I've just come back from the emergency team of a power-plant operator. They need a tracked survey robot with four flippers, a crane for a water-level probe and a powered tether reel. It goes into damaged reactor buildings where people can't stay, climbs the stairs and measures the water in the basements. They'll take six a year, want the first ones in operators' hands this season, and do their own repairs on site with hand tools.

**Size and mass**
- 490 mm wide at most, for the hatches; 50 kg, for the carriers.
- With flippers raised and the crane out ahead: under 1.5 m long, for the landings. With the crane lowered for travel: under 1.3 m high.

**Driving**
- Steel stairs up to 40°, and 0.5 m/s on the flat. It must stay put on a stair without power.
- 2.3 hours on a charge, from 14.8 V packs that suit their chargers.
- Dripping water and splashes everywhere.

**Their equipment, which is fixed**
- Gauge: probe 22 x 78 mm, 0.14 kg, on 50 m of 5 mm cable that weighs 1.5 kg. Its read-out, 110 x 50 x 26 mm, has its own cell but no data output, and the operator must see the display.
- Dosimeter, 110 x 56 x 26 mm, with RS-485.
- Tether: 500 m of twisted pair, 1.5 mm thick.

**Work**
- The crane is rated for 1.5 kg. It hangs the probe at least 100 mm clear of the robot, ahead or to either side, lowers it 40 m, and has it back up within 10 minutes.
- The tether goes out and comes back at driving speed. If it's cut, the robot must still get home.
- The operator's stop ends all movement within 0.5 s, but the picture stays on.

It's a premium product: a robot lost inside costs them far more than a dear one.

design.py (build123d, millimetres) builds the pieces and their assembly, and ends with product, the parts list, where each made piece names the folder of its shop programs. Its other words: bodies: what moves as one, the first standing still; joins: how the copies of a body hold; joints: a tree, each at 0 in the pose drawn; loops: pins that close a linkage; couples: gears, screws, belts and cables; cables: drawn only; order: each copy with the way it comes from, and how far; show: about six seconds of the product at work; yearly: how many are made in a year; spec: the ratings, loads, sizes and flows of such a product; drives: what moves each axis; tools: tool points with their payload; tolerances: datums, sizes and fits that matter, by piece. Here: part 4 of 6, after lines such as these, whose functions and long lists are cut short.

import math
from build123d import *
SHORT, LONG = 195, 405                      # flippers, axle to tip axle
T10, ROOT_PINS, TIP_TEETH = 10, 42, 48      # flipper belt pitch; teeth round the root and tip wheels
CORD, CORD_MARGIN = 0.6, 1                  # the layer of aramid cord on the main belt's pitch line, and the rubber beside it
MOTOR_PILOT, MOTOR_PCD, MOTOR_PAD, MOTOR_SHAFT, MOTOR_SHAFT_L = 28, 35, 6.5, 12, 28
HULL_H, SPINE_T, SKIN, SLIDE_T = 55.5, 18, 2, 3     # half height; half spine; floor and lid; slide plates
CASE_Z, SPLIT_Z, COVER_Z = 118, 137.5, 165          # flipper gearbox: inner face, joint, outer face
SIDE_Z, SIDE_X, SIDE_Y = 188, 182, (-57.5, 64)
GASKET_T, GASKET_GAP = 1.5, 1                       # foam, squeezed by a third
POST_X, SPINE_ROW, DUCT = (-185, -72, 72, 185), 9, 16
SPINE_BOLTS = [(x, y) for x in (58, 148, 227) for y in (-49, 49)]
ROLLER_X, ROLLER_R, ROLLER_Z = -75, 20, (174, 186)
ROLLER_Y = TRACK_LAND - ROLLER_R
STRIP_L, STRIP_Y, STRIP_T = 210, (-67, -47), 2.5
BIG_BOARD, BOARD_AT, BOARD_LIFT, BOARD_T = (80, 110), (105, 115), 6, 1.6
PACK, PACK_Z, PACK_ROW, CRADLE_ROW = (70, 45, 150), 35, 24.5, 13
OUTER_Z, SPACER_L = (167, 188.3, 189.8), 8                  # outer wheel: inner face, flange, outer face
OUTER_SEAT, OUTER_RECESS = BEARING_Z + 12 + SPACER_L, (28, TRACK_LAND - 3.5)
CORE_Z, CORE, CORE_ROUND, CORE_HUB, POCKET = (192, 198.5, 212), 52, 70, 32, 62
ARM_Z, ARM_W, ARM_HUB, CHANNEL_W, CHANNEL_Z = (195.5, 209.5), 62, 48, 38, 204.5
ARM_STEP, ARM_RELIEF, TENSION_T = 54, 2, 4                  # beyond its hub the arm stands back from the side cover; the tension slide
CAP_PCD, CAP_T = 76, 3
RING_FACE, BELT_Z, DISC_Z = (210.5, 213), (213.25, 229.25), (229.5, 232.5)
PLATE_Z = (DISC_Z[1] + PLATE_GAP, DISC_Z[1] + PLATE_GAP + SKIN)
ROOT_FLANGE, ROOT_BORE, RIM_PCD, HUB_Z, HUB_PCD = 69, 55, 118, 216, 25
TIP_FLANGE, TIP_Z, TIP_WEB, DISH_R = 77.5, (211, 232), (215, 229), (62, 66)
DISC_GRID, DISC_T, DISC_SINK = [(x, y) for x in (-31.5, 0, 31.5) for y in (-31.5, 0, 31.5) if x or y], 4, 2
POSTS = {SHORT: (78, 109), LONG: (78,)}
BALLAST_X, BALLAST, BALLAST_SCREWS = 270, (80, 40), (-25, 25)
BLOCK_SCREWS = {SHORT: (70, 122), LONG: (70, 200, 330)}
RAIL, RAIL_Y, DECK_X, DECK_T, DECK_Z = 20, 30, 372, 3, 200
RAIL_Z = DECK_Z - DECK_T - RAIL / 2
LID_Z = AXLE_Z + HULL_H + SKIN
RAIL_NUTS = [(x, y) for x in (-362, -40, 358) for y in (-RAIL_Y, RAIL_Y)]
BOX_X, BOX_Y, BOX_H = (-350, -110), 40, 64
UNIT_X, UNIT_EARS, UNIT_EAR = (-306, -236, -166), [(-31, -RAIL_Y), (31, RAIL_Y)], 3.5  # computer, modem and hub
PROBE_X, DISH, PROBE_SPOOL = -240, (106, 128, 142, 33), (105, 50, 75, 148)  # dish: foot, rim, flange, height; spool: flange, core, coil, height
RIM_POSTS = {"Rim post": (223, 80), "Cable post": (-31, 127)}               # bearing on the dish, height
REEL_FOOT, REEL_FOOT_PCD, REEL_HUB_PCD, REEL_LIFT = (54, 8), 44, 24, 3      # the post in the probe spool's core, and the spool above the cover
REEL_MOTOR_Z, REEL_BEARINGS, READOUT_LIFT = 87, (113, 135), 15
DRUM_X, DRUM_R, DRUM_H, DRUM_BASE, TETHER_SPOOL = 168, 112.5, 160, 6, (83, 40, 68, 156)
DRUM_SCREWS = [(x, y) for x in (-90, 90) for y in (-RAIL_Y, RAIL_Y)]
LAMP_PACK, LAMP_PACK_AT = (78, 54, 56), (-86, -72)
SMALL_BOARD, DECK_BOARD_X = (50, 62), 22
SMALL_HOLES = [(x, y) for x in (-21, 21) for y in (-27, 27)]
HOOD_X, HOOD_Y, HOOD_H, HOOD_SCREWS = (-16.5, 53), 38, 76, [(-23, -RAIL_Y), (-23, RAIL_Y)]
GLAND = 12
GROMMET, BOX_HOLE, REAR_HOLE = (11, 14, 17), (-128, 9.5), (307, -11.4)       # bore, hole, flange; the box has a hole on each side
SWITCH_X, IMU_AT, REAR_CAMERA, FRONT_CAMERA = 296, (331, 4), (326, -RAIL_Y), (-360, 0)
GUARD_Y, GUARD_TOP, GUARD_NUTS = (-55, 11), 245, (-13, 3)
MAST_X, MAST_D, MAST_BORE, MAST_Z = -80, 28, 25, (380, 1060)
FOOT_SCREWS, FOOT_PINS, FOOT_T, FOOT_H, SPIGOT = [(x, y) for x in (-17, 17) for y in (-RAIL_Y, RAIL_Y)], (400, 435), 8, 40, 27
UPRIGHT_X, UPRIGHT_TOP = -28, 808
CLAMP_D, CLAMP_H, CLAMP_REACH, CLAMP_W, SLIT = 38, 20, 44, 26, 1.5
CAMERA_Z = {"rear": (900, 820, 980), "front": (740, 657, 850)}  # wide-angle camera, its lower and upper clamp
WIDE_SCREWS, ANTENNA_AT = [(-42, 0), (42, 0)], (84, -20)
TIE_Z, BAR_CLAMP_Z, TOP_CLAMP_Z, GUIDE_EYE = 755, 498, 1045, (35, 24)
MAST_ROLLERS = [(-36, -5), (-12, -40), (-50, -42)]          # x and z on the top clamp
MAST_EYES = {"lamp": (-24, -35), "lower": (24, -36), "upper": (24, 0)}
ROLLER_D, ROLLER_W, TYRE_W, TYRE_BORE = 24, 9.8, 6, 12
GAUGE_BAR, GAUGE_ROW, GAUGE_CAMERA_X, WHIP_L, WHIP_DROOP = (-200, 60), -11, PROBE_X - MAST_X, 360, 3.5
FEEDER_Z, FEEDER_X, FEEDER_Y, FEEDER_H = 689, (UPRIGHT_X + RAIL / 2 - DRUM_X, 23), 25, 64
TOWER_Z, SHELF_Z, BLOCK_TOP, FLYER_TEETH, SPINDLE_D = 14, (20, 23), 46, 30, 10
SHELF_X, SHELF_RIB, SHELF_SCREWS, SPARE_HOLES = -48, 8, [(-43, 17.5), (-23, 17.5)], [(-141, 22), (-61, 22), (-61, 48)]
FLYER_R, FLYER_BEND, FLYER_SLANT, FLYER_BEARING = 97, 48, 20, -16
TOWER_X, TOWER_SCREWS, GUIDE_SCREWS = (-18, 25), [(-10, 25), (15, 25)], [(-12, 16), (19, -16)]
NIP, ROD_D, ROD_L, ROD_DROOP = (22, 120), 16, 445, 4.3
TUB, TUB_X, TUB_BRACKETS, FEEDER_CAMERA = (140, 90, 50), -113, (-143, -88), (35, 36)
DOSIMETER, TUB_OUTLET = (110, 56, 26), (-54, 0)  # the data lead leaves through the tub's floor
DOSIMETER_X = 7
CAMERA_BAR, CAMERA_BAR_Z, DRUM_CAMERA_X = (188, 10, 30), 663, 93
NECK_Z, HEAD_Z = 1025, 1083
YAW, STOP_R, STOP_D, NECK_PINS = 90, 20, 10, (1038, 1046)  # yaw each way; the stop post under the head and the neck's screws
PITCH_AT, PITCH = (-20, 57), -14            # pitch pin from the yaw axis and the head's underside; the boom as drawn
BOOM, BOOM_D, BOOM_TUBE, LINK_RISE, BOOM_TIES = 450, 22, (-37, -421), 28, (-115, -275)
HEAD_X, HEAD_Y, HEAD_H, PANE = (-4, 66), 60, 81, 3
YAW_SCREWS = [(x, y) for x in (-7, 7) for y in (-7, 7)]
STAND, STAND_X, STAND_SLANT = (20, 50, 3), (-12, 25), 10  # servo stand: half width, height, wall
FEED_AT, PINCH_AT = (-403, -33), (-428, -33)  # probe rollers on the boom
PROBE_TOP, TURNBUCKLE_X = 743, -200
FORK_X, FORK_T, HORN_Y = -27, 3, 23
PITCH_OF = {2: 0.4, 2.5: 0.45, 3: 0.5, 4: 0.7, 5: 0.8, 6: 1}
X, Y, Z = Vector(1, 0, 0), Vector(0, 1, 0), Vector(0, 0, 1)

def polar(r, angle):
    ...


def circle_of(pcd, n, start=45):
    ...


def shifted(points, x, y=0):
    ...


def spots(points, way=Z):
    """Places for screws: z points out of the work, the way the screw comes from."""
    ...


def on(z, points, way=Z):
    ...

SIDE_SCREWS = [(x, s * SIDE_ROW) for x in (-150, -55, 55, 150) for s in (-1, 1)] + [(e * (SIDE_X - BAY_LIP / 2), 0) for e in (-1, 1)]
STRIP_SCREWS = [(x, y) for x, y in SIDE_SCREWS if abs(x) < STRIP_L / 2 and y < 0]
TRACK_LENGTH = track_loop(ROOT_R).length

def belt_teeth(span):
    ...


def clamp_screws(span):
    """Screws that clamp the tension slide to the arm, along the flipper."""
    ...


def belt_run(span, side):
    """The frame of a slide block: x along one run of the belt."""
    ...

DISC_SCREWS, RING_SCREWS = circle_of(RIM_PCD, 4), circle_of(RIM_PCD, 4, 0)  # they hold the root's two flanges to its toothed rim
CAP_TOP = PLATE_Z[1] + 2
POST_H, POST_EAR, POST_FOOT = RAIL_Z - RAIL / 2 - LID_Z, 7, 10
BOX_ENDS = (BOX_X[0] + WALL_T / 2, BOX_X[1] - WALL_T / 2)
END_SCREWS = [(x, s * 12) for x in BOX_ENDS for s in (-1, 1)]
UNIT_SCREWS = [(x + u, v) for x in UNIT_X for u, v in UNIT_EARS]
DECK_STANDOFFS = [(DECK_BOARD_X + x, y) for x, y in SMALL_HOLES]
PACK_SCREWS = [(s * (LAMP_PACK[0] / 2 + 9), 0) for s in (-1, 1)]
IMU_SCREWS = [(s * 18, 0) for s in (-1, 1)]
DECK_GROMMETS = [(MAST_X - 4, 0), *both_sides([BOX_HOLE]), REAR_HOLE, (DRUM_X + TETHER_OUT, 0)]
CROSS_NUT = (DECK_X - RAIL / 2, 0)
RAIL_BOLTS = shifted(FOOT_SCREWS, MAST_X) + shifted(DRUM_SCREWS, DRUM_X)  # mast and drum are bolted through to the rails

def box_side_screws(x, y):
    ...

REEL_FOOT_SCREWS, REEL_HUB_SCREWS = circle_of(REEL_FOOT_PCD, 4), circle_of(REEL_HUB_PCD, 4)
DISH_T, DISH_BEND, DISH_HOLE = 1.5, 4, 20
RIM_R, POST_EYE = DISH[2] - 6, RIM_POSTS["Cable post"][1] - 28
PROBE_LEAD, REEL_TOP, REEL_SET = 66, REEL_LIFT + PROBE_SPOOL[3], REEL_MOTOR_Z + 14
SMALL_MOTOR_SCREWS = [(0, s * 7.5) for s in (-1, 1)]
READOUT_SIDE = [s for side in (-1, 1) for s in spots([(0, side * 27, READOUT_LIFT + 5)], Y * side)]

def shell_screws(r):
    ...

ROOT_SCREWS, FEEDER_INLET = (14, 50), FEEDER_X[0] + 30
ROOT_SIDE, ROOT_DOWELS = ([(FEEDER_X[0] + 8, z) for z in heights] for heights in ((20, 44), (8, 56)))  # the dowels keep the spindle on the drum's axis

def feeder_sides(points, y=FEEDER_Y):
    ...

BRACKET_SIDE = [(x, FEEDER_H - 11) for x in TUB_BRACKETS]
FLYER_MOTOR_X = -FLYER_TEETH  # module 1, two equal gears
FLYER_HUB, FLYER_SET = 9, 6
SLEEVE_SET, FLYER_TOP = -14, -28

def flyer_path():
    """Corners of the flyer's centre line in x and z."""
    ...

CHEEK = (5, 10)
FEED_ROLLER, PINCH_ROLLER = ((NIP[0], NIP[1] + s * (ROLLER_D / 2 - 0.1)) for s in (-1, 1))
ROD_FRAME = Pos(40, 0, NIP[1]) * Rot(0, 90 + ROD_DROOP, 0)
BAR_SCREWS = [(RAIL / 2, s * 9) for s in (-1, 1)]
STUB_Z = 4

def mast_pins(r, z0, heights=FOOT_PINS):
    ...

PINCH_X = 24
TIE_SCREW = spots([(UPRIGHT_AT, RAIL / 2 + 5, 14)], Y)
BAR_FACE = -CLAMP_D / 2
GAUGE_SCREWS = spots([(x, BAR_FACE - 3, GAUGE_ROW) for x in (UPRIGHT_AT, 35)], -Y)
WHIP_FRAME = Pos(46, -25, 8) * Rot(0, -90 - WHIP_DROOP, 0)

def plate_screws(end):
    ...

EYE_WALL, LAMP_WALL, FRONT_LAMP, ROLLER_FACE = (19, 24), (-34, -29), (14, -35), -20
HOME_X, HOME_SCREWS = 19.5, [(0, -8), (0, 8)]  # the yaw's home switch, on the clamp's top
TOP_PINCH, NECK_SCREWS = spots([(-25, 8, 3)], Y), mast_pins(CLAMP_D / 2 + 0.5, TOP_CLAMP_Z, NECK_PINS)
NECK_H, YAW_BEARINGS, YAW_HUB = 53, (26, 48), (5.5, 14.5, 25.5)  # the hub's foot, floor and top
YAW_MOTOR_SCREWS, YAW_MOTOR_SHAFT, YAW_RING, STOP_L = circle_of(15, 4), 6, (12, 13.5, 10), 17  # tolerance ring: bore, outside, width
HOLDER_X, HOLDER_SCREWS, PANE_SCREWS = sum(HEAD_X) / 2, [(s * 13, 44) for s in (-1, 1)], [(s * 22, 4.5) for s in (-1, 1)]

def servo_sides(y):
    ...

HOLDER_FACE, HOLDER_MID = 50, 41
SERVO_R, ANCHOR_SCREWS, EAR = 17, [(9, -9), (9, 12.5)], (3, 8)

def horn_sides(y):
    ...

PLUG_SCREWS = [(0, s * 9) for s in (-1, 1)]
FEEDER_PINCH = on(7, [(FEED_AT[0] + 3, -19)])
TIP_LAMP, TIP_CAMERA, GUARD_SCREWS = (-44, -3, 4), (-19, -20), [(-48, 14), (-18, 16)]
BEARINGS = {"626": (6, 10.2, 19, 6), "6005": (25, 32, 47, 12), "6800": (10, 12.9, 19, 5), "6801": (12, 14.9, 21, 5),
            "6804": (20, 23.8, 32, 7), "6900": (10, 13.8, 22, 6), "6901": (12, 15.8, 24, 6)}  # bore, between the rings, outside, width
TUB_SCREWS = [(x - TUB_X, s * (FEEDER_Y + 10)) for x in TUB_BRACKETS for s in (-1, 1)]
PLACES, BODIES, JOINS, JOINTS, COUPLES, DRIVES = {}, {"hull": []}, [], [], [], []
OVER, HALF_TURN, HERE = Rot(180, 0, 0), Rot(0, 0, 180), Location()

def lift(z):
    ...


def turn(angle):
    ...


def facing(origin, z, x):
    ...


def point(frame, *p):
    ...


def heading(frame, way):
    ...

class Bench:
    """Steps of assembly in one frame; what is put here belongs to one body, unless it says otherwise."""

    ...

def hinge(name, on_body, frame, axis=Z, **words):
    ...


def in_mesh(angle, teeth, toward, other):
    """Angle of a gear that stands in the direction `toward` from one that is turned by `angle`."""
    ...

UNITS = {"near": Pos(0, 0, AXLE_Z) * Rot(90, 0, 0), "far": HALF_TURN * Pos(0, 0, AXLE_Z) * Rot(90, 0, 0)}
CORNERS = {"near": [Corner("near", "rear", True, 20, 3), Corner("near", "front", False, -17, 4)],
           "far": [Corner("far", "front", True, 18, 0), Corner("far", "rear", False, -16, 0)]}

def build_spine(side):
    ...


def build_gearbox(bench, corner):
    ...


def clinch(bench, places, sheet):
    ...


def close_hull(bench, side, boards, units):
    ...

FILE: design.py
def fit_track(bench, side):
    mould = bench.aside()
    cord, belt = mould.put("Main cord"), mould.place("Main belt")
    mould.step([belt], in_place="poured")
    JOINS.append([belt, cord, "overmould"])
    bench.take(mould, f"{side} main belt", Z, 230)
    driven, idle = CORNERS[side]
    COUPLES.extend({"follows": idle.axle, "drive": driven.axle, "between": list(pair), "belt": belt} for pair in zip(idle.wheels, driven.wheels))
    for corner in CORNERS[side]:
        end = bench.at(corner.frame)
        name, axis = f"{corner.name} roller", end.at(Pos(ROLLER_X, -ROLLER_Y if corner.driven else ROLLER_Y, 0))  # on the lower run
        axis.put("Roller spacer", lift(COVER_Z), travel=30)
        roller = axis.aside(body=name)
        roller.bearing("626", ROLLER_Z[0] + 3, "hull", roller.put("Belt roller"))
        axis.take(roller, name, Z, 30)
        axis.fasten("Button screw M6x30", [lift(ROLLER_Z[0] + 9)])
        hinge(name, "hull", axis.frame * lift(ROLLER_Z[0] + 6))
        name, seat = f"{corner.name} outer wheel", OUTER_SEAT
        end.put("Tube spacer", lift(seat - SPACER_L), travel=85, body=corner.flipper)
        wheel = end.aside(body=name)
        ring = wheel.bearing("6005", seat, corner.flipper, wheel.put("Outer wheel"))
        end.take(wheel, name, Z, 85)
        JOINS.append([ring, corner.tube, "press"])
        end.put("Tube spacer", lift(seat + 12), travel=65, body=corner.flipper)
        hinge(name, corner.flipper, end.frame * lift(seat + 6))
    bench.put("Main pack", [Pos(0, s * PACK_ROW, PACK_Z) for s in (-1, 1)], travel=165)
    door = bench.aside(lift(SIDE_Z + GASKET_GAP))
    cover = door.put("Side cover")
    door.put("Side gasket", lift(-GASKET_T), -Z, 10, glue=cover)
    door.put("Pack pad", lift(-6), -Z, 10, glue=cover)
    door.put("Belt guide", lift(SKIN), travel=10, glue=cover)
    bench.take(door, f"{side} side cover", Z, 20)
    door = bench.at(lift(SIDE_Z + GASKET_GAP + SKIN))
    door.fasten("Button screw M3x8", on(0, [p for p in SIDE_SCREWS if p not in STRIP_SCREWS]), dry=True)
    door.fasten("Flat screw M3x10", on(STRIP_T, STRIP_SCREWS), dry=True)


def fit_flipper(bench, corner):
    span, size, tip_name = corner.span, corner.size, f"{corner.name} tip wheel"
    arm = bench.aside(turn(corner.angle), corner.flipper)
    arm.put(f"{size} arm")
    arm.put("Absorber core", travel=25)  # tube and arm are one body, though the pads give half a degree at the rated torque and more under a blow
    for a in (0, 90):
        arm.put("Absorber pad", [turn(a + b) * lift(CORE_Z[1] + 0.5) for b in (0, 180)], travel=15)
    arm.put("Absorber cap", lift(ARM_Z[1]), travel=10)
    arm.fasten("Button screw M3x10", on(ARM_Z[1] + CAP_T, circle_of(CAP_PCD, 4, 0)))
    arm.put(f"{size} slide", lift(CHANNEL_Z - TENSION_T), -Z, 15)
    arm.put("Plate post", [Pos(x, 0, 0) for x in POSTS[span]], travel=10)
    if span == LONG:
        arm.put("Counterweight", Pos(BALLAST_X, 0, 0), travel=10)
    arm.fasten("Button screw M5x20", on(CHANNEL_Z - TENSION_T, [(x, 0) for x in clamp_screws(span)], -Z))
    tip = arm.at(Pos(span, 0, 0))
    axle = tip.put("Tip axle", travel=15)
    tip.fasten("Button screw M5x12", on(CHANNEL_Z - TENSION_T, [(0, 0)], -Z))
    bench.take(arm, corner.flipper, Z, 55)
    flipper = bench.at(turn(corner.angle), corner.flipper)
    flipper.put("Circlip", lift(CORE_Z[2] + 0.05), travel=35)

    root = bench.aside(turn(corner.disc_angle), corner.axle)
    root.put("Front root disc" if span == LONG else "Rear root disc", lift(DISC_Z[0]))
    rim = root.put("Root rim", lift(RING_FACE[1]), -Z, 10)
    root.fasten("Flat screw M3x10", on(DISC_Z[1], DISC_SCREWS))
    root.put("Root ring", lift(RING_FACE[0]), -Z, 10)
    root.fasten("Flat screw M3x10", on(RING_FACE[0], RING_SCREWS, -Z))
    root.put("Root hub", turn(corner.shaft_angle - corner.disc_angle), -Z, 35)
    root.fasten("Flat screw M3x10", on(DISC_Z[1], circle_of(HUB_PCD, 4)))
    wheel = tip.aside(turn(10), tip_name)
    tip_wheel = wheel.put("Front tip wheel" if span == LONG else "Rear tip wheel")
    JOINS.extend([wheel.bearing("6900", z, corner.flipper, tip_wheel, way), axle, "press"] for z, way in ((TIP_WEB[0], -Z), (TIP_WEB[1] - 6, Z)))
    if span == SHORT:
        wheel.put("Wheel disc", lift(TIP_WEB[0] - DISC_T), -Z, 15)
        wheel.fasten("Cap screw M4x16", on(TIP_WEB[1] - DISC_SINK, DISC_GRID))
    hinge(tip_name, corner.flipper, tip.frame * lift(sum(TIP_WEB) / 2))
    run = flipper.aside()  # both flanged wheels are laid into the loose belt, drawn apart, and pushed onto their axles with it
    run.take(root, f"{corner.name} root wheel")
    run.take(wheel, tip_name, X, 20)
    run.step([belt := run.place(f"{size} belt")], in_place="threaded")
    flipper.take(run, f"{corner.name} belt and wheels", Z, 40)
    flipper.put("Tip spacer", Pos(span, 0, TIP_WEB[1]), travel=15)
    COUPLES.append({"follows": tip_name, "drive": corner.axle, "between": [tip_wheel, rim], "belt": belt})

    face = flipper.aside()
    face.put(f"{size} plate", lift(PLATE_Z[0]))
    face.put(f"{size} block", [belt_run(span, s) for s in (-1, 1)], -Z, 10)
    face.fasten("Button screw M3x10", [belt_run(span, s) * Pos(x, 0, PLATE_Z[1]) for s in (-1, 1) for x in BLOCK_SCREWS[span]])
    flipper.take(face, f"{corner.name} flipper plate", Z, 40)
    flipper.fasten("Button screw M3x8", on(PLATE_Z[1], [(x, 0) for x in clamp_screws(span)]))
    flipper.fasten("Button screw M5x12", on(PLATE_Z[1], [(span, 0)]))
    bench.put("End cap", travel=10, body=corner.axle)
    bench.at(body=corner.axle).fasten("Flat screw M5x16", [lift(CAP_TOP)])


def build_base():
    robot = build_spine("near").at(UNITS["near"].inverse())
    robot.take(build_spine("far"), "far spine", Y, 40)
    for side in UNITS:
        robot.at(UNITS[side]).fasten("Cap screw M4x25", on(SPINE_T, SPINE_BOLTS))
    for side, boards, units in (("near", ("Motor driver", "Motor driver"), ("Converter", "Converter")), ("far", ("Power board", "Motor driver"), ("Stop receiver", "Converter"))):
        unit = robot.at(UNITS[side])
        for corner in CORNERS[side]:
            build_gearbox(unit.at(corner.frame), corner)
        close_hull(unit, side, boards, units)
        fit_track(unit, side)
    return robot


def camera_at(seat, side, lens):
    """A small camera that is held by the thread in its side."""
    return facing(Vector(*seat) - side * 11 - lens * 8, lens, side)


def slot_nuts(bench, places, way, end):
    """Nuts slide into a profile's slots from its end."""
    for p in sorted(places, key=lambda p: p.position.dot(way)):
        bench.put("Slot nut", p, way, round(end - p.position.dot(way) + 10))

def fit_deck(robot):
    robot.put("Cable duct", lift(LID_Z), travel=30)
    deck, under = Bench(), DECK_Z - DECK_T
    plate = deck.put("Deck plate", lift(under))
    deck.fasten("Standoff M3x8", [p * lift(-8) for p in on(under, DECK_STANDOFFS, -Z)], press=plate)
    deck.put("Deck grommet", [Pos(x, y, under) for x, y in DECK_GROMMETS], travel=10)
    deck.put("Box end", [Pos(x, 0, DECK_Z) * turn(a) for x, a in zip(BOX_ENDS, (180, 0))], travel=10)
    deck.fasten("Cap screw M4x10", on(under, END_SCREWS, -Z))
    deck.put("Upright", Pos(UPRIGHT_X, 0, DECK_Z), travel=10)
    deck.fasten("Cap screw M5x16", on(under, [(UPRIGHT_X, 0)], -Z))
    deck.put("Main switch", Pos(SWITCH_X, 0, under), -Z, 30)
    deck.put("Switch nut", Pos(SWITCH_X, 0, DECK_Z), travel=25)
    deck.put("Driving camera", [camera_at((*FRONT_CAMERA, DECK_Z), -Z, -X), camera_at((*REAR_CAMERA, DECK_Z), -Z, X)], travel=10)
    deck.fasten("Button screw M3x8", on(under, [FRONT_CAMERA, REAR_CAMERA], -Z))
    for y in (-RAIL_Y, RAIL_Y):
        rail = deck.aside()
        rail.put("Deck rail", Pos(-DECK_X, y, RAIL_Z) * Rot(0, 90, 0))
        slot_nuts(rail, [Pos(x, y, under) for x, v in RAIL_NUTS + RAIL_BOLTS if v == y] + [Pos(x, y, under - RAIL) * OVER for x in POST_X], X, DECK_X)
        deck.take(rail, "near rail" if y < 0 else "far rail", -Z, 30)
    cross = deck.aside()
    cross.put("Cross rail", Pos(CROSS_NUT[0], RAIL_Y - RAIL / 2, RAIL_Z) * Rot(90, 0, 0))
    slot_nuts(cross, [Pos(*CROSS_NUT, under) * turn(90)] + [facing((DECK_X, y, RAIL_Z), X, Y) for y in GUARD_NUTS], Y, RAIL_Y)
    deck.take(cross, "cross rail", -Z, 30)
    deck.fasten("Button screw M4x8", on(DECK_Z, RAIL_NUTS + [CROSS_NUT]))
    deck.put("Rear guard", facing((DECK_X, 0, RAIL_Z), X, Y), X, 10)
    deck.fasten("Button screw M4x8", spots([(DECK_X + PANE, y, RAIL_Z) for y in GUARD_NUTS], X), dry=True)
    deck.put("Deck post", [Pos(x, 0, LID_Z) for x in POST_X], -Z, 10)
    deck.fasten("Flat screw M4x12", on(under - RAIL - POST_EAR, [(x, s * RAIL_Y) for x in POST_X for s in (-1, 1)], -Z))
    robot.take(deck, "deck", Z, 70)
    robot.fasten("Cap screw M5x25", on(LID_Z + POST_FOOT + 6, [(x, s * SPINE_ROW) for x in POST_X for s in (-1, 1)]), 80)

    top = robot.at(lift(DECK_Z))
    top.put("Small driver", Pos(DECK_BOARD_X, 0, 8 - DECK_T), travel=20)
    top.fasten("Button screw M3x6", on(8 - DECK_T + BOARD_T, DECK_STANDOFFS))
    top.put("Deck hood", travel=40)
    top.fasten("Button screw M3x6", on(UNIT_EAR, HOOD_SCREWS), dry=True)
    for x, kind in zip(UNIT_X, ("Computer", "Modem", "Network hub")):
        top.put(kind, Pos(x, 0, 0))
    top.put("Inertial unit", Pos(*IMU_AT, 0), travel=30)
    top.fasten("Button screw M3x8", on(UNIT_EAR, UNIT_SCREWS + shifted(IMU_SCREWS, *IMU_AT)), dry=True)
    lid = top.aside(Pos(PROBE_X, 0, BOX_H) * OVER)
    clinch(lid, on(SKIN, REEL_FOOT_SCREWS), lid.put("Equipment cover"))
    lid.put("Cable gland", OVER, -Z, 12)
    lid.put("Gland nut", lift(SKIN), travel=12)
    top.take(lid, "equipment cover")
    top.fasten("Button screw M3x8", box_side_screws(BOX_ENDS, BOX_Y))
    top.put("Mast foot", Pos(MAST_X, 0, 0), travel=10)
    top.fasten("Cap screw M4x16", on(FOOT_T, shifted(FOOT_SCREWS, MAST_X)))
    pack = top.at(Pos(*LAMP_PACK_AT, 0))
    pack.put("Lamp pack", travel=10)
    pack.put("Pack holder")
    pack.fasten("Button screw M3x6", on(3, PACK_SCREWS))


def wound_spool(bench, spool_kind, coil_kind):
    reel = bench.aside()
    spool_copy, coil = reel.put(spool_kind), reel.place(coil_kind)
    reel.step([coil], in_place="wound")
    JOINS.append([coil, spool_copy, "linked"])
    bench.take(reel, spool_kind.lower(), Z, 165)


REEL = Pos(PROBE_X, 0, DECK_Z + BOX_H)


def fit_reels(robot):
    reel, name = robot.at(REEL), "probe reel"
    dish = reel.aside()
    dish.put("Dish")
    for kind, (bearing, _) in RIM_POSTS.items():
        foot = dish.at(turn(bearing) * Pos(RIM_R, 0, DISH[3]))
        post = foot.put(kind, travel=10)
    foot.fasten("Post grommet", spots([(4, 0, POST_EYE)], X), 12, glue=post)
    dish.fasten("Button screw M4x10", on(DISH[3] - DISH_T, [polar(RIM_R, a) for a, _ in RIM_POSTS.values()], -Z))
    reel.take(dish, "dish", Z, 20)
    drive = reel.aside()
    post = drive.put("Reel post")
    motor = drive.unit("Probe gearmotor", "Probe gearmotor shaft", lift(REEL_MOTOR_Z), 0, name, -Z, 115)
    drive.fasten("Cap screw M2x6", on(REEL_MOTOR_Z + 3, SMALL_MOTOR_SCREWS), 65)
    spindle = drive.aside()  # both bearings are pressed onto the shaft while its flange lies on the anvil; their outer rings then slide into the post, in retaining compound
    shaft = spindle.put("Reel shaft", body=name)
    rings = [spindle.bearing("6901", REEL_BEARINGS[1], name, post, -Z, 50, "glue")]
    spindle.put("Reel spacer", lift(REEL_BEARINGS[0] + 6), -Z, 45, name)
    rings.append(spindle.bearing("6901", REEL_BEARINGS[0], name, post, -Z, 30, "glue"))
    JOINS.extend([ring, shaft, "press"] for ring in rings)
    drive.take(spindle, "reel spindle", Z, 55)
    drive.at(body=name).fasten("Set screw M3x4", spots([(1.5 + 4, 0, REEL_SET)], X), 15)
    reel.take(drive, "reel drive", Z, 45)
    reel.fasten("Cap screw M3x14", on(DISH_T + REEL_FOOT[1], REEL_FOOT_SCREWS))
    hinge(name, "hull", REEL * lift(REEL_BEARINGS[1]))
    DRIVES.append({"joint": name, "by": motor, "rated": 0.35, "peak": 0.7, "speed": 540})
    wound_spool(reel.at(lift(REEL_LIFT), name), "Probe spool", "Probe coil")
    meter = reel.at(lift(REEL_TOP), name)
    meter.put("Readout bracket", travel=10)
    meter.fasten("Button screw M3x10", on(SKIN, REEL_HUB_SCREWS))
    gauge = [meter.place(kind, lift(READOUT_LIFT)) for kind in ("Readout", "Readout plug", "Readout boot")]
    meter.step(gauge, Z, 30)
    meter.fasten("Button screw M3x6", READOUT_SIDE, dry=True)

    drum = robot.aside(Pos(DRUM_X, 0, DECK_Z))
    drum.put("Drum base")
    drum.put("Drum shell", travel=15)
    drum.fasten("Button screw M3x6", shell_screws(DRUM_R))
    robot.take(drum, "drum", Z, 20)
    robot.fasten("Cap screw M4x14", on(DECK_Z + DRUM_BASE, shifted(DRUM_SCREWS, DRUM_X)))
    floor = robot.at(Pos(DRUM_X, 0, DECK_Z + DRUM_BASE))
    wound_spool(floor, "Tether spool", "Tether coil")
    floor.put("Wide washer", lift(4), travel=160)  # the driver reaches the screw through the spool's top
    floor.fasten("Cap screw M6x10", [lift(4 + 1.6)], 175)


def idle_roller(bench, kind, name, seat, holder):
    """A roller on a shoulder screw; the seat's z points out of the cheek. Gives what the cable runs on."""
    bench.fasten("Insert M3x5", [seat], press=holder)
    wheel = bench.aside(seat * lift(0.1), name)
    tread = wheel.put(kind)
    if kind == "Pinch hub":
        tread = wheel.put("Pinch tyre", lift((ROLLER_W - TYRE_W) / 2), travel=12, press=tread)
        bench.take(wheel, name, Vector(*heading(seat, Z)), 15)
    else:
        bench.step([tread], Vector(*heading(seat, Z)), 15)
    bench.fasten("Shoulder screw 4x10", [seat], 20)
    hinge(name, bench.body, bench.frame * seat * lift(5))
    return tread


def roller_feed(bench, cable, holder, driven, idle, **rating):
    """A small gearmotor behind a cheek, with a driven and an idle roller before it."""
    name = f"{cable.lower()} feed"
    drive = bench.at(facing((driven[0], CHEEK[1], driven[1]), -Y, Z))
    kind = "Feed gearmotor" if "brake" in rating else f"{cable} gearmotor"
    motor = drive.unit(kind, f"{kind} shaft", HERE, 0, name, -Z, 25)
    drive.fasten("Cap screw M2x6", on(2.8, SMALL_MOTOR_SCREWS))
    roller_copy = drive.put(f"{cable} feed roller", lift(5.1), travel=20, body=name)
    drive.at(body=name).fasten("Set screw M3x6", spots([(1.5 + 6, 0, 5.1 + ROLLER_W + 2.6)], X))
    hinge(name, bench.body, drive.frame * lift(10))
    tyre = idle_roller(bench, "Pinch hub", f"{cable.lower()} pinch roller", facing((idle[0], CHEEK[0], idle[1]), -Y, Z), holder)
    if math.dist(driven, idle) < ROLLER_D:  # the tyre also runs on the roller's lands
        COUPLES.append({"follows": f"{cable.lower()} pinch roller", "drive": name, "between": [tyre, roller_copy], "friction": True})
    DRIVES.append({"joint": name, "by": motor, **rating})
    return roller_copy


def on_mast(z):
    return Pos(MAST_X, 0, z)


def fit_mast(robot):
    robot.put("Mast stub", on_mast(DECK_Z + STUB_Z), travel=50, press="Mast foot-1")
    robot.put("Mast", on_mast(MAST_Z[0]), travel=80)
    robot.at(on_mast(0)).fasten("Button screw M4x6", mast_pins(MAST_D / 2, 0))
    near = [(UPRIGHT_X, -RAIL / 2, z) for z in (BAR_CLAMP_Z + GAUGE_ROW, *(CAMERA_BAR_Z + z for _, z in BAR_SCREWS))]
    slot_nuts(robot, [facing(p, -Y, Z) for p in near] + [facing((UPRIGHT_X + RAIL / 2, 0, FEEDER_Z + z), X, Z) for z in ROOT_SCREWS]
              + [facing((UPRIGHT_X, RAIL / 2, TIE_Z + TIE_SCREW[0].position.Z), Y, Z)], Z, UPRIGHT_TOP)

    def clamp(kind, z, angle, side):
        here = robot.at(on_mast(z) * turn(angle))
        copy = here.put(kind, travel=MAST_Z[1] + 30 - z, clamp="Mast-1")
        here.fasten("Tapping screw 3.5x25", spots([(PINCH_X, side * CLAMP_W / 2, 0)], Y * side))
        return here, copy

    here, copy = clamp("Bar clamp", BAR_CLAMP_Z, 0, 1)
    bar = here.aside(Pos(0, BAR_FACE, GAUGE_ROW) * Rot(90, 0, 0))
    bar.put("Gauge bar")
    bar.put("Gauge camera", Pos(GAUGE_CAMERA_X, 0, BAR_FACE) * Rot(-90, 0, 0), -Z, 10)
    bar.fasten("Button screw M3x8", on(3, [(GAUGE_CAMERA_X, 0)]))
    here.take(bar, "gauge bar", -Y, 60)
    here.fasten("Button screw M4x16", GAUGE_SCREWS[:1])
    here.fasten("Tapping screw 2.9x13", GAUGE_SCREWS[1:])
    here.put("Whip", WHIP_FRAME, Vector(*heading(WHIP_FRAME, Z)), 25, glue=copy)
    clamp("Guide clamp", CAMERA_Z["front"][1], 180, 1)
    clamp("Tie clamp", TIE_Z, 0, -1)[0].fasten("Button screw M4x10", TIE_SCREW)
    for kind, z, angle in (("Camera", CAMERA_Z["rear"][1], 0), ("Guide", CAMERA_Z["front"][2], 180), ("Camera", CAMERA_Z["rear"][2], 0)):
        clamp(f"{kind} clamp", z, angle, 1)
    for end, angle in (("front", 180), ("rear", 0)):
        face = robot.at(on_mast(CAMERA_Z[end][0]) * turn(angle) * facing((CLAMP_REACH, 0, 0), X, Y))
        camera = face.aside()
        camera.put(f"{end.capitalize()} camera plate")
        camera.step([camera.place(f"{end.capitalize()} {part}", lift(3)) for part in ("camera", "lens")], Z, 10)
        camera.fasten("Button screw M4x8", on(0, WIDE_SCREWS, -Z), dry=True)
        if end == "rear":
            camera.put("Antenna", Pos(*ANTENNA_AT, 3), travel=10)
            camera.fasten("Antenna nut", on(0, [ANTENNA_AT], -Z), 8)
        face.take(camera, f"{end} camera", Z, 20)
        face.fasten("Tapping screw 2.9x13", on(3, plate_screws(end)))

    crown = robot.aside(on_mast(TOP_CLAMP_Z))
    holder = crown.put("Top clamp")
    crown.put("Lamp", facing((LAMP_WALL[0], *FRONT_LAMP), -X, Y), -X, 10)
    crown.fasten("Button screw M3x10", spots([(LAMP_WALL[1], *FRONT_LAMP)], X))
    for eye, (y, z) in MAST_EYES.items():
        crown.put("Lamp" if eye == "lamp" else "Driving camera", facing((EYE_WALL[1], y, z), X, Y), X, 10)
    crown.fasten("Button screw M3x10", spots([(EYE_WALL[0], y, z) for y, z in MAST_EYES.values()], -X))
    crown.put("Home switch", Pos(HOME_X, 0, 15), travel=25)
    crown.fasten("Tapping screw 2.9x9.5", on(15 + 2, shifted(HOME_SCREWS, HOME_X)))
    for (x, z), which in zip(MAST_ROLLERS, ("upper", "lower", "outer")):
        idle_roller(crown, "Probe roller", f"{which} mast roller", facing((x, ROLLER_FACE, z), -Y, Z), holder)
    robot.take(crown, "top clamp", Z, 80)
    robot.at(on_mast(TOP_CLAMP_Z)).fasten("Tapping screw 3.5x16", TOP_PINCH)
    JOINS.append([holder, "Mast-1", "clamp"])


FEEDER = Pos(DRUM_X, 0, FEEDER_Z)


def fit_feeder(robot):
    mount = robot.at(Pos(UPRIGHT_X - RAIL / 2, -RAIL / 2 - CAMERA_BAR[1] / 2, CAMERA_BAR_Z))
    bar = mount.aside()
    bar.put("Camera bar")
    bar.put("Driving camera", Pos(DRUM_CAMERA_X, 0, -CAMERA_BAR[2] / 2) * OVER, -Z, 10)
    bar.fasten("Cap screw M3x35", on(CAMERA_BAR[2] / 2, [(DRUM_CAMERA_X, 0)]))
    mount.take(bar, "camera bar", -Y, 30)
    mount.fasten("Button screw M4x6", spots([(x, CAMERA_BAR[1] / 2 - 1.5, z) for x, z in BAR_SCREWS], -Y), 20)
    feeder = robot.at(FEEDER)
    root = feeder.put("Feeder root", way=X, travel=10)
    feeder.fasten("Cap screw M4x20", spots([(FEEDER_X[0] + 15, 0, z) for z in ROOT_SCREWS], X))

    works = feeder.aside()
    block = works.put("Spindle block")
    rings = [works.bearing("6800", TOWER_Z, "rewind", block, -Z)]
    upper = works.aside()  # the upper bearing is pressed onto the spindle first; a stepped drift then pushes spindle and outer ring home together, with the anvil under the lower inner ring
    shaft = upper.put("Spindle", turn(FLYER_BEARING), body="rewind")
    rings.append(upper.bearing("6800", BLOCK_TOP - 5, "rewind", block, -Z, 70))
    JOINS.extend([ring, shaft, "press"] for ring in rings)
    works.take(upper, "flyer spindle", Z, 80)
    motor = works.unit("Rewind gearmotor", "Rewind gearmotor shaft", Pos(FLYER_MOTOR_X, 0, SHELF_Z[1]) * OVER, -(angle := in_mesh(FLYER_BEARING, FLYER_TEETH, 180, FLYER_TEETH)), "rewind motor", Z, 50, ["Rewind encoder"])
    works.fasten("Cap screw M2x6", on(SHELF_Z[0], shifted(SMALL_MOTOR_SCREWS, FLYER_MOTOR_X), -Z))
    pinion = works.at(Pos(FLYER_MOTOR_X, 0, 0) * turn(angle), "rewind motor")
    gears = [pinion.put("Rewind gear", way=-Z, travel=20)]
    pinion.fasten("Set screw M3x6", spots([(1.5 + 6, 0, FLYER_SET)], X))
    spindle = works.at(turn(FLYER_BEARING), "rewind")
    gears.append(spindle.put("Spindle gear", way=-Z, travel=45))
    spindle.fasten("Set screw M3x4", spots([(SPINDLE_D / 2 + 4, 0, FLYER_SET)], X))
    hinge("rewind", "hull", FEEDER * lift(TOWER_Z + 4))
    hinge("rewind motor", "hull", pinion.frame * lift(TOWER_Z))
    COUPLES.append({"follows": "rewind motor", "drive": "rewind", "ratio": -1, "between": gears})
    DRIVES.append({"joint": "rewind", "by": motor, "rated": 0.18, "peak": 0.36, "speed": 1000})  # run at a set current, it holds the tether at 3 N and is drawn backward as the feed pays out

    box = feeder.aside()
    clinch(box, [p * OVER for p in feeder_sides(BRACKET_SIDE, FEEDER_Y - SKIN)], box.put("Feeder channel"))
    box.put("Feeder grommet", Pos(FEEDER_INLET, 0, 0), travel=10)
    box.take(works, "spindle block", Z, 95)
    box.fasten("Button screw M3x8", feeder_sides(TOWER_SCREWS + SHELF_SCREWS))
    head = box.aside()
    holder = head.put("Guide head")
    roller_feed(head, "Tether", holder, FEED_ROLLER, PINCH_ROLLER, rated=0.07, peak=0.15, speed=3200)
    ear = (FEEDER_CAMERA[0], FEEDER_Y - SKIN - 0.2, FEEDER_CAMERA[1])
    head.put("Driving camera", camera_at(ear, -Y, X), Y, 10)
    head.fasten("Button screw M3x8", [p * lift(3.5) for p in spots([ear], -Y)])
    rod = head.at(ROD_FRAME * lift(8))
    rod.put("Guide flare", lift(ROD_L), travel=20, glue=rod.put("Guide rod", travel=35, glue=holder))
    box.take(head, "guide head", Z, 30)
    box.fasten("Cap screw M3x20", on(BLOCK_TOP + 14, GUIDE_SCREWS), 50)
    for k, (x, angle) in enumerate((x, angle) for x in TUB_BRACKETS for angle in (0, 180)):
        bracket = box.aside(Pos(x, 0, FEEDER_H) * turn(angle) * Pos(0, FEEDER_Y, 0))
        clinch(bracket, on(0, [(0, 10)], -Z), bracket.put("Tub bracket"))
        box.take(bracket, f"tub bracket {k + 1}", Z, 20)
    box.fasten("Button screw M3x6", feeder_sides(BRACKET_SIDE, FEEDER_Y + SKIN))
    tub = box.at(Pos(TUB_X, 0, FEEDER_H + SKIN))
    bowl = tub.put("Tub", travel=10)
    tub.fasten("Button screw M3x6", on(1.5, TUB_SCREWS), 50, dry=True)
    tub.put("Tub grommet", Pos(*TUB_OUTLET, 0), travel=50)
    tub.put("Dosimeter", Pos(DOSIMETER_X, 0, 1.5), travel=50, glue=bowl)  # held by hook-and-loop tape
    tub.put("Tub lid", travel=10, snap=bowl)
    feeder.take(box, "feeder", X, 30)
    feeder.fasten("Feeder dowel", [p * lift(-10) for p in feeder_sides(ROOT_DOWELS)], 12, press=root)
    feeder.fasten("Button screw M3x8", feeder_sides(ROOT_SIDE))

    flyer = feeder.aside(turn(FLYER_BEARING), "rewind")  # bonded in a jig that holds the eye to 0.5 from the sleeve's bore
    tube = flyer.put("Flyer tube")
    flyer.put("Flyer sleeve", travel=30, glue=tube)
    flyer.put("Flyer eye", Pos(FLYER_R, 0, flyer_path()[-1][1]), -Z, 30, glue=tube)
    feeder.take(flyer, "flyer", path=[[0, 0, -14], [3, -1, 0], [3, 39, 0], [0, 0, 120]])
    feeder.at(turn(FLYER_BEARING), "rewind").fasten("Set screw M3x4", spots([(-SPINDLE_D / 2 - 4, 0, SLEEVE_SET)], -X))


HEAD = on_mast(HEAD_Z)
PITCH_PIN = HEAD * Pos(PITCH_AT[0], 0, PITCH_AT[1])
BOOM_FRAME = PITCH_PIN * Rot(0, PITCH, 0)
TIP = Pos((BOOM_FRAME * Pos(-BOOM, 0, 0)).position)
PROBE_NIP = point(BOOM_FRAME, (FEED_AT[0] + PINCH_AT[0]) / 2, 0, FEED_AT[1])
ALONG_BOOM = Rot(0, -90, 0)


def fit_crane(robot):
    neck = robot.aside(on_mast(NECK_Z))
    housing = neck.put("Neck")
    motor = neck.unit("Yaw gearmotor", "Yaw gearmotor shaft", HERE, 0, "yaw", -Z, 25)
    neck.fasten("Cap screw M2x6", on(3, YAW_MOTOR_SCREWS), 60)
    spindle = neck.aside(body="yaw")  # both bearings are pressed onto the shaft; their outer rings then slide into the neck, in retaining compound
    shaft = spindle.put("Yaw shaft")
    rings = [spindle.at(body="hull").bearing("6801", YAW_BEARINGS[1], "yaw", housing, -Z, 45, "glue")]
    spindle.put("Yaw spacer", lift(YAW_BEARINGS[0] + 5), -Z, 40)
    rings.append(spindle.at(body="hull").bearing("6801", YAW_BEARINGS[0], "yaw", housing, -Z, 30, "glue"))
    JOINS.extend([ring, shaft, "press"] for ring in rings)
    hub = spindle.aside()
    cup = hub.put("Yaw hub")
    JOINS.append([hub.put("Yaw slip ring", lift(YAW_HUB[1]), travel=15, press=cup), shaft, "press"])
    spindle.take(hub, "yaw hub", -Z, 15)
    neck.take(spindle, "yaw spindle", Z, 55)
    robot.take(neck, "neck", Z, 100)
    robot.at(on_mast(TOP_CLAMP_Z)).fasten("Cap screw M2.5x10", NECK_SCREWS)
    hinge("yaw", "hull", on_mast(NECK_Z + YAW_BEARINGS[1]), range=[-YAW, YAW])
    DRIVES.append({"joint": "yaw", "by": motor, "rated": 2, "peak": 3, "speed": 30})

    head = robot.at(HEAD, "yaw")
    head.put("Head base", travel=10)
    head.put("Servo stand", lift(SKIN), travel=10)
    head.fasten("Button screw M3x8", on(SKIN + STAND[2], YAW_SCREWS))
    stop = head.aside(Pos(STOP_R, 0, 0))
    stop.put("Home magnet", lift(-STOP_L), -Z, 10, glue=stop.put("Stop post"))
    head.take(stop, "stop post", X, 60)
    head.fasten("Button screw M4x12", on(SKIN + STAND[2], [(STOP_R, 0)]))
    pin = robot.at(PITCH_PIN, "yaw")
    servo = [pin.place("Pitch servo"), pin.place("Pitch servo horns", Rot(0, PITCH, 0), "pitch")]
    pin.step(servo, Z, 40)
    pin.fasten("Button screw M3x6", servo_sides(STAND[0]))
    anchor = pin.aside()
    anchor.fasten("Insert M3x5", spots([(0, EAR[0], LINK_RISE)], -Y), press=anchor.put("Link anchor"))
    pin.take(anchor, "link anchor", Z, 10)
    pin.fasten("Button screw M3x6", on(SERVO_R + 3, ANCHOR_SCREWS))
    hinge("pitch", "yaw", PITCH_PIN, Y, range=[-40 - PITCH, 15 - PITCH])  # from 40 degrees below level to 15 above
    DRIVES.append({"joint": "pitch", "by": servo, "rated": 10, "peak": 16, "speed": 20, "brake": True})  # its worm locks itself

    boom = Bench(BOOM_FRAME, "pitch")
    boom.put("Boom fork")
    plug = boom.put("Boom plug", Pos(FORK_X, 0, 0) * ALONG_BOOM, -X, 10)
    boom.fasten("Button screw M3x8", spots([(FORK_X + FORK_T, y, z) for y, z in PLUG_SCREWS], X))
    tube = boom.put("Boom tube", Pos(BOOM_TUBE[0], 0, 0) * ALONG_BOOM, -X, 35, glue=plug)
    feeder = boom.aside()
    holder = feeder.put("Probe feeder")
    drum = roller_feed(feeder, "Probe", holder, FEED_AT, PINCH_AT, rated=0.35, peak=0.7, speed=540, brake=True)
    boom.take(feeder, "probe feeder", -X, 45)
    boom.fasten("Tapping screw 3.5x16", FEEDER_PINCH)
    JOINS.append([holder, tube, "clamp"])
    boom.put("Boom end", Pos(-BOOM, 0, 0), -X, 30, glue=tube)
    robot.at(BOOM_FRAME).take(boom, "boom", -X, 40)
    robot.at(BOOM_FRAME, "pitch").fasten("Button screw M3x8", horn_sides(HORN_Y + FORK_T))

    tip = Bench(TIP, "tip")
    bracket = tip.put("Tip bracket")
    pins = spots([(0, EAR[0], z) for z in (0, LINK_RISE)], -Y)
    tip.fasten("Insert M3x5", pins, press=bracket)
    tip.put("Tip lamp", Pos(*TIP_LAMP) * OVER, -Z, 10)
    tip.fasten("Button screw M3x10", on(8, [TIP_LAMP[:2]]))
    tip.put("Driving camera", camera_at((TIP_CAMERA[0], EAR[0], TIP_CAMERA[1]), Y, -Z), -Y, 10)
    tip.fasten("Button screw M3x10", spots([(TIP_CAMERA[0], EAR[1], TIP_CAMERA[1])], Y))
    tip.put("Tip guard", facing((0, EAR[1] + PANE, 0), -Y, X), Y, 10)
    tip.fasten("Tapping screw 2.9x9.5", spots([(x, EAR[1] + PANE, z) for x, z in GUARD_SCREWS], Y))
    robot.take(tip, "tip", path=[[0, 0.2, 0], [-60, 0, 0]])
    robot.at(TIP, "tip").fasten("Shoulder screw 4x6", pins[:1], 15)
    hinge("tip", "pitch", TIP, Y)

    link = Bench(PITCH_PIN * lift(LINK_RISE) * Rot(0, PITCH, 0), "link")
    link.put("Turnbuckle", Pos(TURNBUCKLE_X, 0, 0) * ALONG_BOOM)
    link.put("Short link rod", Pos(-10, 0, 0) * Rot(0, 90, 0), X, 20)
    link.put("Long link rod", Pos(TURNBUCKLE_X - 10, 0, 0) * Rot(0, 90, 0), -X, 20)
    for way, buckle, eye in ((X, TURNBUCKLE_X + 25, -18), (-X, TURNBUCKLE_X - 25, 18 - BOOM)):
        link.put("Lock nut", facing((buckle, 0, 0), way, Y), way, 230)
        link.put("Lock nut", facing((eye, 0, 0), -way, Y), way, 15)
    link.put("Rod end", HALF_TURN, X, 15)
    link.put("Rod end", Pos(-BOOM, 0, 0), -X, 15)
    robot.take(link, "link", -Y, 30)
    pin.fasten("Shoulder screw 4x6", pins[1:], 15)
    robot.at(TIP, "tip").fasten("Shoulder screw 4x6", pins[1:], 15)
    hinge("link", "yaw", link.frame, Y)

    for angle, which in ((0, "far"), (180, "near")):
        seat = head.at(Pos(HOLDER_X, 0, SKIN) * turn(angle))
        holder = seat.aside()
        holder.put("Board holder")
        card = holder.at(facing((0, HOLDER_FACE + BOARD_T, HOLDER_MID), -Y, X))
        card.put("Small driver", way=-Z, travel=15)
        card.fasten("Tapping screw 2.9x9.5", on(0, SMALL_HOLES, -Z))
        seat.take(holder, f"{which} head board", Y, 40)
        seat.fasten("Tapping screw 2.9x9.5", on(-SKIN, HOLDER_SCREWS, -Z))
    case = head.aside()
    roof = case.put("Top pane", Pos(HEAD_X[1], 0, HEAD_H - PANE) * turn(90))
    sides = case.put("Side pane", [Pos(HOLDER_X, 0, 0) * turn(a) * facing((0, HEAD_Y - PANE, 0), Y, -X) for a in (0, 180)], -Z, 10, glue=roof)
    back = case.put("Back pane", facing((HEAD_X[1] - PANE, 0, 0), X, Y), X, 10, glue=roof)
    fronts = case.put("Front pane", [facing((HEAD_X[0], s * (HEAD_Y - PANE - 17), 0), X, Y) for s in (1, -1)], -X, 10, glue=roof)
    JOINS.extend([[back, side, "glue"] for side in sides] + [[front, side, "glue"] for front, side in zip(fronts, sides)])
    head.take(case, "head case", Z, 90)
    head.fasten("Tapping screw 2.9x9.5", [Pos(HOLDER_X, 0, SKIN) * turn(a) * s for a in (0, 180) for s in spots([(x, HEAD_Y, z) for x, z in PANE_SCREWS], Y)])

    for x, kind in zip(BOOM_TIES, ("Black tie", "White tie")):
        ties = robot.at(BOOM_FRAME, "pitch")
        ties.step([tie := ties.place(kind, facing((x, 0, 0), X, (0, -13, 4)))], in_place="tied")
        JOINS.append([tie, tube, "tie"])

    probe = robot.at(Pos(PROBE_NIP[0], 0, PROBE_TOP), "probe")
    probe.step([probe.place("Probe"), probe.place("Probe nose")], -X, 30)
    JOINTS.append({"name": "probe", "type": "cord", "on": "pitch", "moves": "probe", "at": PROBE_NIP, "axis": [0, 0, -1], "range": [-200, 49000]})  # all the cable, down a stairwell
    COUPLES.append({"follows": "probe", "drive": "probe feed", "ratio": math.radians(ROLLER_D / 2), "drum": drum})  # a pinch feed, not a winch


def build_robot():
    robot = build_base()
    for side in UNITS:
        for corner in CORNERS[side]:
            fit_flipper(robot.at(UNITS[side] * corner.frame), corner)
    fit_deck(robot)
    fit_reels(robot)
    fit_mast(robot)
    fit_feeder(robot)
    fit_crane(robot)
    return robot.steps


ORDER = build_robot()

# ================================================================ what each piece is made of, or bought as
AL, SHEET, HARD_AL = "aluminium 6061-T6", "aluminium 5052-H32", "aluminium 7075-T6"
SHAFT_STEEL, GEAR_STEEL, STEEL = "alloy steel 42CrMo4", "case-hardening steel 16MnCr5", "mild steel S235"
POM, NYLON, RUBBER = "acetal (POM)", "PA12", "rubber NR"
BRIGHT, BLACK, CRIMSON, GREY = "aluminium", "#17171a anodised aluminium", "#b01c48 anodised aluminium", "#6f6a64 anodised aluminium"
WHITE, CREAM, DARK, TYRE = "#ecebe8 plastic", "#e2ddcb plastic", "#1b1b1d plastic", "black rubber"
MADE = {
    (AL, BLACK): ["Spine half", "Bulkhead", "Door frame", "Gear case", "Gear cover", "Guide rod", "Flyer sleeve", "Flyer eye", "Guide flare"],
    (SHEET, BLACK): ["Floor", "Lid", "Side cover"],
    ("aluminium 6063-T6", BLACK): ["Flyer tube"],
    (AL, BRIGHT): ["Wheel hub", "Spindle gear", "Stop post", "Shaft collar", "Tube spacer", "Belt roller", "Roller spacer", "Short arm", "Long arm", "Plate post", "Tip spacer", "Root hub", "Rear root disc", "Root ring", "Root rim",
                   "Deck post", "Deck plate", "Box end", "Rim post", "Cable post", "Drum base", "Feeder root", "Spindle block", "Camera bar", "Mast foot", "Mast stub", "Gauge bar",
                   "Rear camera plate", "Front camera plate", "Neck", "Reel post", "Reel shaft", "Reel spacer", "Yaw spacer", "Boom plug", "Tether feed roller", "Probe feed roller"],
    (SHEET, BRIGHT): ["Belt guide", "Wheel flange", "Slip cover", "Equipment cover", "Readout bracket", "Tub bracket", "Head base", "Boom fork"],
    ("aluminium 6063-T6", BRIGHT): ["Deck rail", "Cross rail", "Upright", "Feeder channel", "Servo stand"],
    (HARD_AL, BRIGHT): ["Absorber core", "Absorber cap", "Slip hub"],
    (AL, CRIMSON): ["Short plate", "Long plate", "Short slide", "Long slide", "Front root disc", "Wheel disc"],
    (AL, GREY): ["Mast", "Boom tube"],
    ("aluminium 3003-H14", "#c9cacc paint"): ["Dish"],
    (SHEET, "polished aluminium"): ["Drum shell"],
    (SHAFT_STEEL, "steel"): ["Track gear"],
    (SHAFT_STEEL, "chrome"): ["Track shaft"],
    (SHAFT_STEEL, "nickel plated"): ["Flipper tube"],
    (GEAR_STEEL, "steel"): ["Idler", "Pinion", "Flipper gear"],
    ("stainless spring steel 301", "stainless steel"): ["Tension leaf"],
    (STEEL, "zinc steel"): ["Counterweight"],
    ("stainless steel 303", "stainless steel"): ["Tip axle", "End cap", "Spindle", "Yaw shaft", "Yaw hub", "Turnbuckle"],
    (POM, DARK): ["Track wheel", "Inner wheel", "Outer wheel", "Tension shoe", "Thrust washer"],
    (POM, "#b9b9bb plastic"): ["Slide plate"],
    (POM, WHITE): ["Short block", "Long block", "Front tip wheel", "Rear tip wheel", "Rewind gear", "Pinch hub", "Probe roller"],
    (NYLON, CREAM): ["Tether spool", "Guide head", "Camera clamp", "Guide clamp", "Tie clamp", "Bar clamp", "Top clamp", "Link anchor", "Boom end", "Probe feeder", "Tip bracket"],
    (NYLON, DARK): ["Pack cradle", "Pack holder", "Cable duct", "Probe spool", "Board holder"],
    ("resin", "clear"): ["Deck hood"],
    (RUBBER, TYRE): ["Main belt"],
    ("rubber EPDM", TYRE): ["Pinch tyre"],
    ("TPU", "#c8b46a rubber"): ["Absorber pad"],
    ("foam", "#303032 foam"): ["Pack pad", "Side gasket"],
    ("acrylic", "clear"): ["Side pane", "Top pane", "Back pane", "Front pane", "Tip guard", "Rear guard"],
    ("FR4", "green"): ["Motor driver", "Power board"],
    ("FR4", "blue"): ["Small driver"],
}


def tapped(places, m, depth, male=False):
    return [{"male": male, "d": m, "pitch": PITCH_OF[m], "from": point(p, 0, 0, 0), "to": point(p, 0, 0, -depth)} for p in places]


def sold(name, material, finish, grams, threads=()):
    return {"bought": name, "material": material, "finish": finish, "grams": grams, **({"threads": list(threads)} if threads else {})}


def motor_pair(kind, name, grams, shaft_grams, threads, finish="steel"):
    return {kind: sold(name, "steel", finish, grams, threads), f"{kind} shaft": sold(name, "steel", "steel", shaft_grams)}


MOTOR_THREADS, SMALL_THREADS = tapped(on(0, circle_of(MOTOR_PCD, 4)), 4, 8), tapped(on(0, SMALL_MOTOR_SCREWS), 2, 4.5)
BACK_THREAD, LAMP_THREAD = (tapped(on(0, [(0, 0)], -Z), 3, depth) for depth in (6, 8))
GAUGE, WIDE, SERVO = "water level gauge read-out with its own cell, terminal plug and lead boot", "wide-angle network camera {}, 3 megapixels, PoE 4 W", "servo actuator 12 V 12 W with self-locking worm gear, 10 N m rated, 16 peak, absolute encoder, CAN driver and both horns"
REWIND = "DC motor 12 V 6 W with encoder and planetary gearhead 22, 44:1"
BOUGHT = {
    **motor_pair("Track gearmotor", "brushless motor 14.8 V 200 W with Hall sensors, thermistor, holding brake and planetary gearhead 42, 30:1", 780, 20, MOTOR_THREADS),
    **motor_pair("Flipper gearmotor", "flat brushless motor 14.8 V 50 W with Hall sensors, holding brake and planetary gearhead 42, 196:1", 760, 20, MOTOR_THREADS),
    **motor_pair("Probe gearmotor", "DC motor 12 V 6 W with encoder and planetary gearhead 22, 84:1", 95, 3, SMALL_THREADS),
    **motor_pair("Feed gearmotor", "DC motor 12 V 6 W with encoder, spring brake and planetary gearhead 22, 84:1", 135, 3, SMALL_THREADS),
    **motor_pair("Tether gearmotor", "DC motor 12 V 6 W with encoder and planetary gearhead 22, 14:1", 88, 3, SMALL_THREADS),
    **motor_pair("Yaw gearmotor", "DC motor 12 V 6 W with encoder and planetary gearhead 22, 1014:1, keyed shaft 6", 105, 5, tapped(on(0, YAW_MOTOR_SCREWS), 2, 4.5)),
    **motor_pair("Rewind gearmotor", REWIND, 88, 3, SMALL_THREADS),
    "Rewind encoder": sold(REWIND, "ABS", DARK, 6),
    "Pitch servo": sold(SERVO, "aluminium", DARK, 340, tapped(servo_sides(17) + on(SERVO_R, ANCHOR_SCREWS), 3, 4.5)),
    "Pitch servo horns": sold(SERVO, "aluminium", BRIGHT, 24, tapped(horn_sides(HORN_Y), 3, HORN_Y - 17.2)),
    "Home switch": sold("Hall switch 5 V in a flanged case 23 x 8", "PA6", DARK, 2),
    "Home magnet": {"bought": "MAGNET 6x3"},
    **{f"Bearing {number} {ring} ring": {"bought": f"BEARING {number}"} for number in BEARINGS for ring in ("inner", "outer")},
    "Idler pin": sold("hardened and ground shaft 10 f7 x 30, steel", "steel", "steel", 18),
    "Cover dowel": {"bought": "ISO2338 4x12"},
    "Feeder dowel": {"bought": "ISO2338 3x10"},
    "Yaw slip ring": sold("tolerance ring 12 x 13.5 x 10, stainless, slips at 3 N m", "stainless steel", "stainless steel", 0.8),
    "Gear slip ring": sold("tolerance ring 70 x 72 x 8, slips at 75 N m", "spring steel", "steel", 7),
    "Tube seal": sold("lip seal 12 x 16 x 3, NBR on a steel ring", "rubber NBR", TYRE, 0.5),
    "Idler bush": sold("wrapped composite bush 10 x 12 x 10", "steel", "bronze", 2.5),
    "Tube bush": sold("wrapped composite bush 12 x 14 x 12", "steel", "bronze", 3.5),
    "Pinion bush": sold("wrapped composite bush 12 x 14 x 10", "steel", "bronze", 3),
    "Gear washer": sold("large or penny washer M4, 16 x 1.2, zinc steel", "steel", "zinc steel", 1.8),
    "Main cord": {**sold(f"aramid belt cord {CORD}, wound to a sleeve {TRACK_LENGTH:.1f} round", "aramid", "#c8b030 rubber", 190), "flexible": True},
    **{f"{size} belt": sold(f"timing belt 16 T10/{belt_teeth(span) * T10}, polyurethane with steel cords and welded-on cleats", "TPU", TYRE, grams) for size, span, grams in (("Short", SHORT, 102), ("Long", LONG, 154))},
    "Key": sold("parallel key DIN6885 A 4 x 4 x 20", "steel", "steel", 2.4),
    "Circlip": {**sold("shaft circlip DIN 471 20 x 1.2", "spring steel", "blackened steel", 1.3), "flexible": True},
    "Slot nut": sold("slot nut M4 for profile slot 6", "steel", "zinc steel", 2.5, tapped([lift(-0.5)], 4, 4.7)),
    "Wide washer": sold("large washer ISO 7093, 6.4 x 18", "stainless steel", "stainless steel", 2.8),
    **{f"{kind} grommet": sold(f"grommet {GROMMET[0]} x {GROMMET[1]} for a panel of {t}", "rubber EPDM", TYRE, 1) for kind, t in (("Deck", DECK_T), ("Feeder", SKIN))},
    "Cable gland": {"bought": f"GLAND M{GLAND}"},

    "Gland nut": sold(f"gland lock nut M{GLAND} x 1.5", "PA6", DARK, 0.5, [{"male": False, "d": GLAND, "pitch": 1.5, "from": [0, 0, 0], "to": [0, 0, 3]}]),
    "Tub grommet": sold("grommet 3 x 6 for a panel of 1.5", "rubber EPDM", TYRE, 0.2),
    "Post grommet": sold("cable grommet 8 x 10 x 8", "PA6", DARK, 0.4),
    "Cable bush": sold("cable bush 3 x 5 x 8", "rubber EPDM", TYRE, 0.3),
    **{f"Shoulder screw 4x{n}, thread lock": sold(f"shoulder screw 4 x {n}, M3", "stainless steel", "stainless steel", 2, tapped([lift(-1.5)], 3, 5.5, True)) for n in (6, 10)},
    "Short link rod": {"bought": "ROD M3x180"},
    "Long link rod": {"bought": "ROD M3x230"},
    "Rod end": sold("rod end M3, eye 4", "steel", "zinc steel", 4, tapped(spots([(18, 0, 0)], X), 3, 11)),
    "Encoder ring": sold("magnetic ring 25 x 49 of an absolute off-axis encoder", "steel", "blackened steel", 30),
    "Encoder reader": sold("read head of an absolute off-axis encoder, 5 V", "FR4", "green plastic", 9),
    "Main pack": sold("lithium-ion pack 14.8 V 5.7 Ah with protection, thermistor and resettable breaker", "ABS", DARK, 620),
    "Pack socket": sold("floating blind-mate battery socket, 2 poles 30 A and 2 for the thermistor", "PA6", DARK, 12),
    "Lamp pack": sold("lithium-ion pack 14.8 V 4.8 Ah with protection, thermistor and resettable breaker", "ABS", DARK, 430),
    "Converter": sold("DC-DC converter 9-18 V to 12 V or 5 V, 100 W", "aluminium", BRIGHT, 60),
    "Stop receiver": sold("two-channel safety stop receiver for a coded heartbeat on CAN, 9-18 V 1 W, two relay contacts 2 A", "aluminium", "#d8b020 paint", 35),
    "Computer": sold("embedded PC 5 V 5 W with USB-CAN converter and RS-485 port", "aluminium", DARK, 190),
    "Modem": sold("VDSL modem and radio, 12 V 4 W", "ABS", DARK, 140),
    "Network hub": sold("LAN hub with video server and PoE feeder 12 V 6 W", "ABS", DARK, 160),
    "Inertial unit": sold("inertial unit, 3 gyroscopes and 3 accelerometers, 5 V", "ABS", "#c8641e plastic", 30),
    "Main switch": sold("toggle switch M6, on-off, SPST, 3 A 250 V", "brass", "nickel plated", 4.3, [{"male": True, "d": 6, "pitch": 0.75, "from": [0, 0, 0.5], "to": [0, 0, 9]}]),
    "Lock nut": {"bought": "ISO4035 M3"},
    "Antenna nut": {"bought": "ISO4035 M5"},
    "Switch nut": {"bought": "ISO4035 M6x0.75"},
    "Driving camera": sold("CCD camera 22 x 22, 12 V 1 W", "aluminium", DARK, 25, BACK_THREAD + tapped(spots([(11, 0, 8)], X), 3, 6)),
    "Gauge camera": sold("close-up camera 38 x 38 with a ring of LEDs, 120 degrees, sharp from 15, 12 V 1 W", "aluminium", DARK, 24, tapped(spots([(0, BAR_FACE, 0)], -Y), 3, 6)),
    "Lamp": sold("LED lamp 14.8 V 7 W with finned heat sink", "aluminium", BRIGHT, 55, LAMP_THREAD),
    "Tip lamp": sold("LED lamp 12 V 1 W", "aluminium", BRIGHT, 14, LAMP_THREAD),
    "Rear camera": sold(WIDE.format(140), "ABS", WHITE, 400, tapped(on(0, WIDE_SCREWS, -Z), 4, 7)),
    "Rear lens": sold(WIDE.format(140), "glass", "black plastic", 50),
    "Front camera": sold(WIDE.format(114), "ABS", "#c9cacc plastic", 240, tapped(on(0, WIDE_SCREWS, -Z), 4, 7)),
    "Front lens": sold(WIDE.format(114), "glass", "black plastic", 20),
    "Antenna": sold("2.4 GHz antenna with M5 stud", "ABS", WHITE, 15, tapped([HERE], 5, 6.5, True)),
    **{f"{kind} tie": {**sold("cable tie 3.6 x 140, nylon, 180 N", "PA6", finish, 0.7), "flexible": True} for kind, finish in (("Black", DARK), ("White", WHITE))},
    "Whip": sold("glass-fibre rod 4 x 360", "glass-fibre", DARK, 9),
    "Readout": sold(GAUGE, "ABS", DARK, 150, tapped([s for side in (-1, 1) for s in spots([(0, side * 25, 5)], Y * side)], 3, 5.5)),
    "Readout plug": sold(GAUGE, "PA6", "#2f9a58 plastic", 8),
    "Readout boot": sold(GAUGE, "PVC", "#2448b0 plastic", 5),
    "Probe": sold("water level probe 22 x 78", "stainless steel", "stainless steel", 130),
    "Probe nose": sold("water level probe 22 x 78", "POM", DARK, 10),
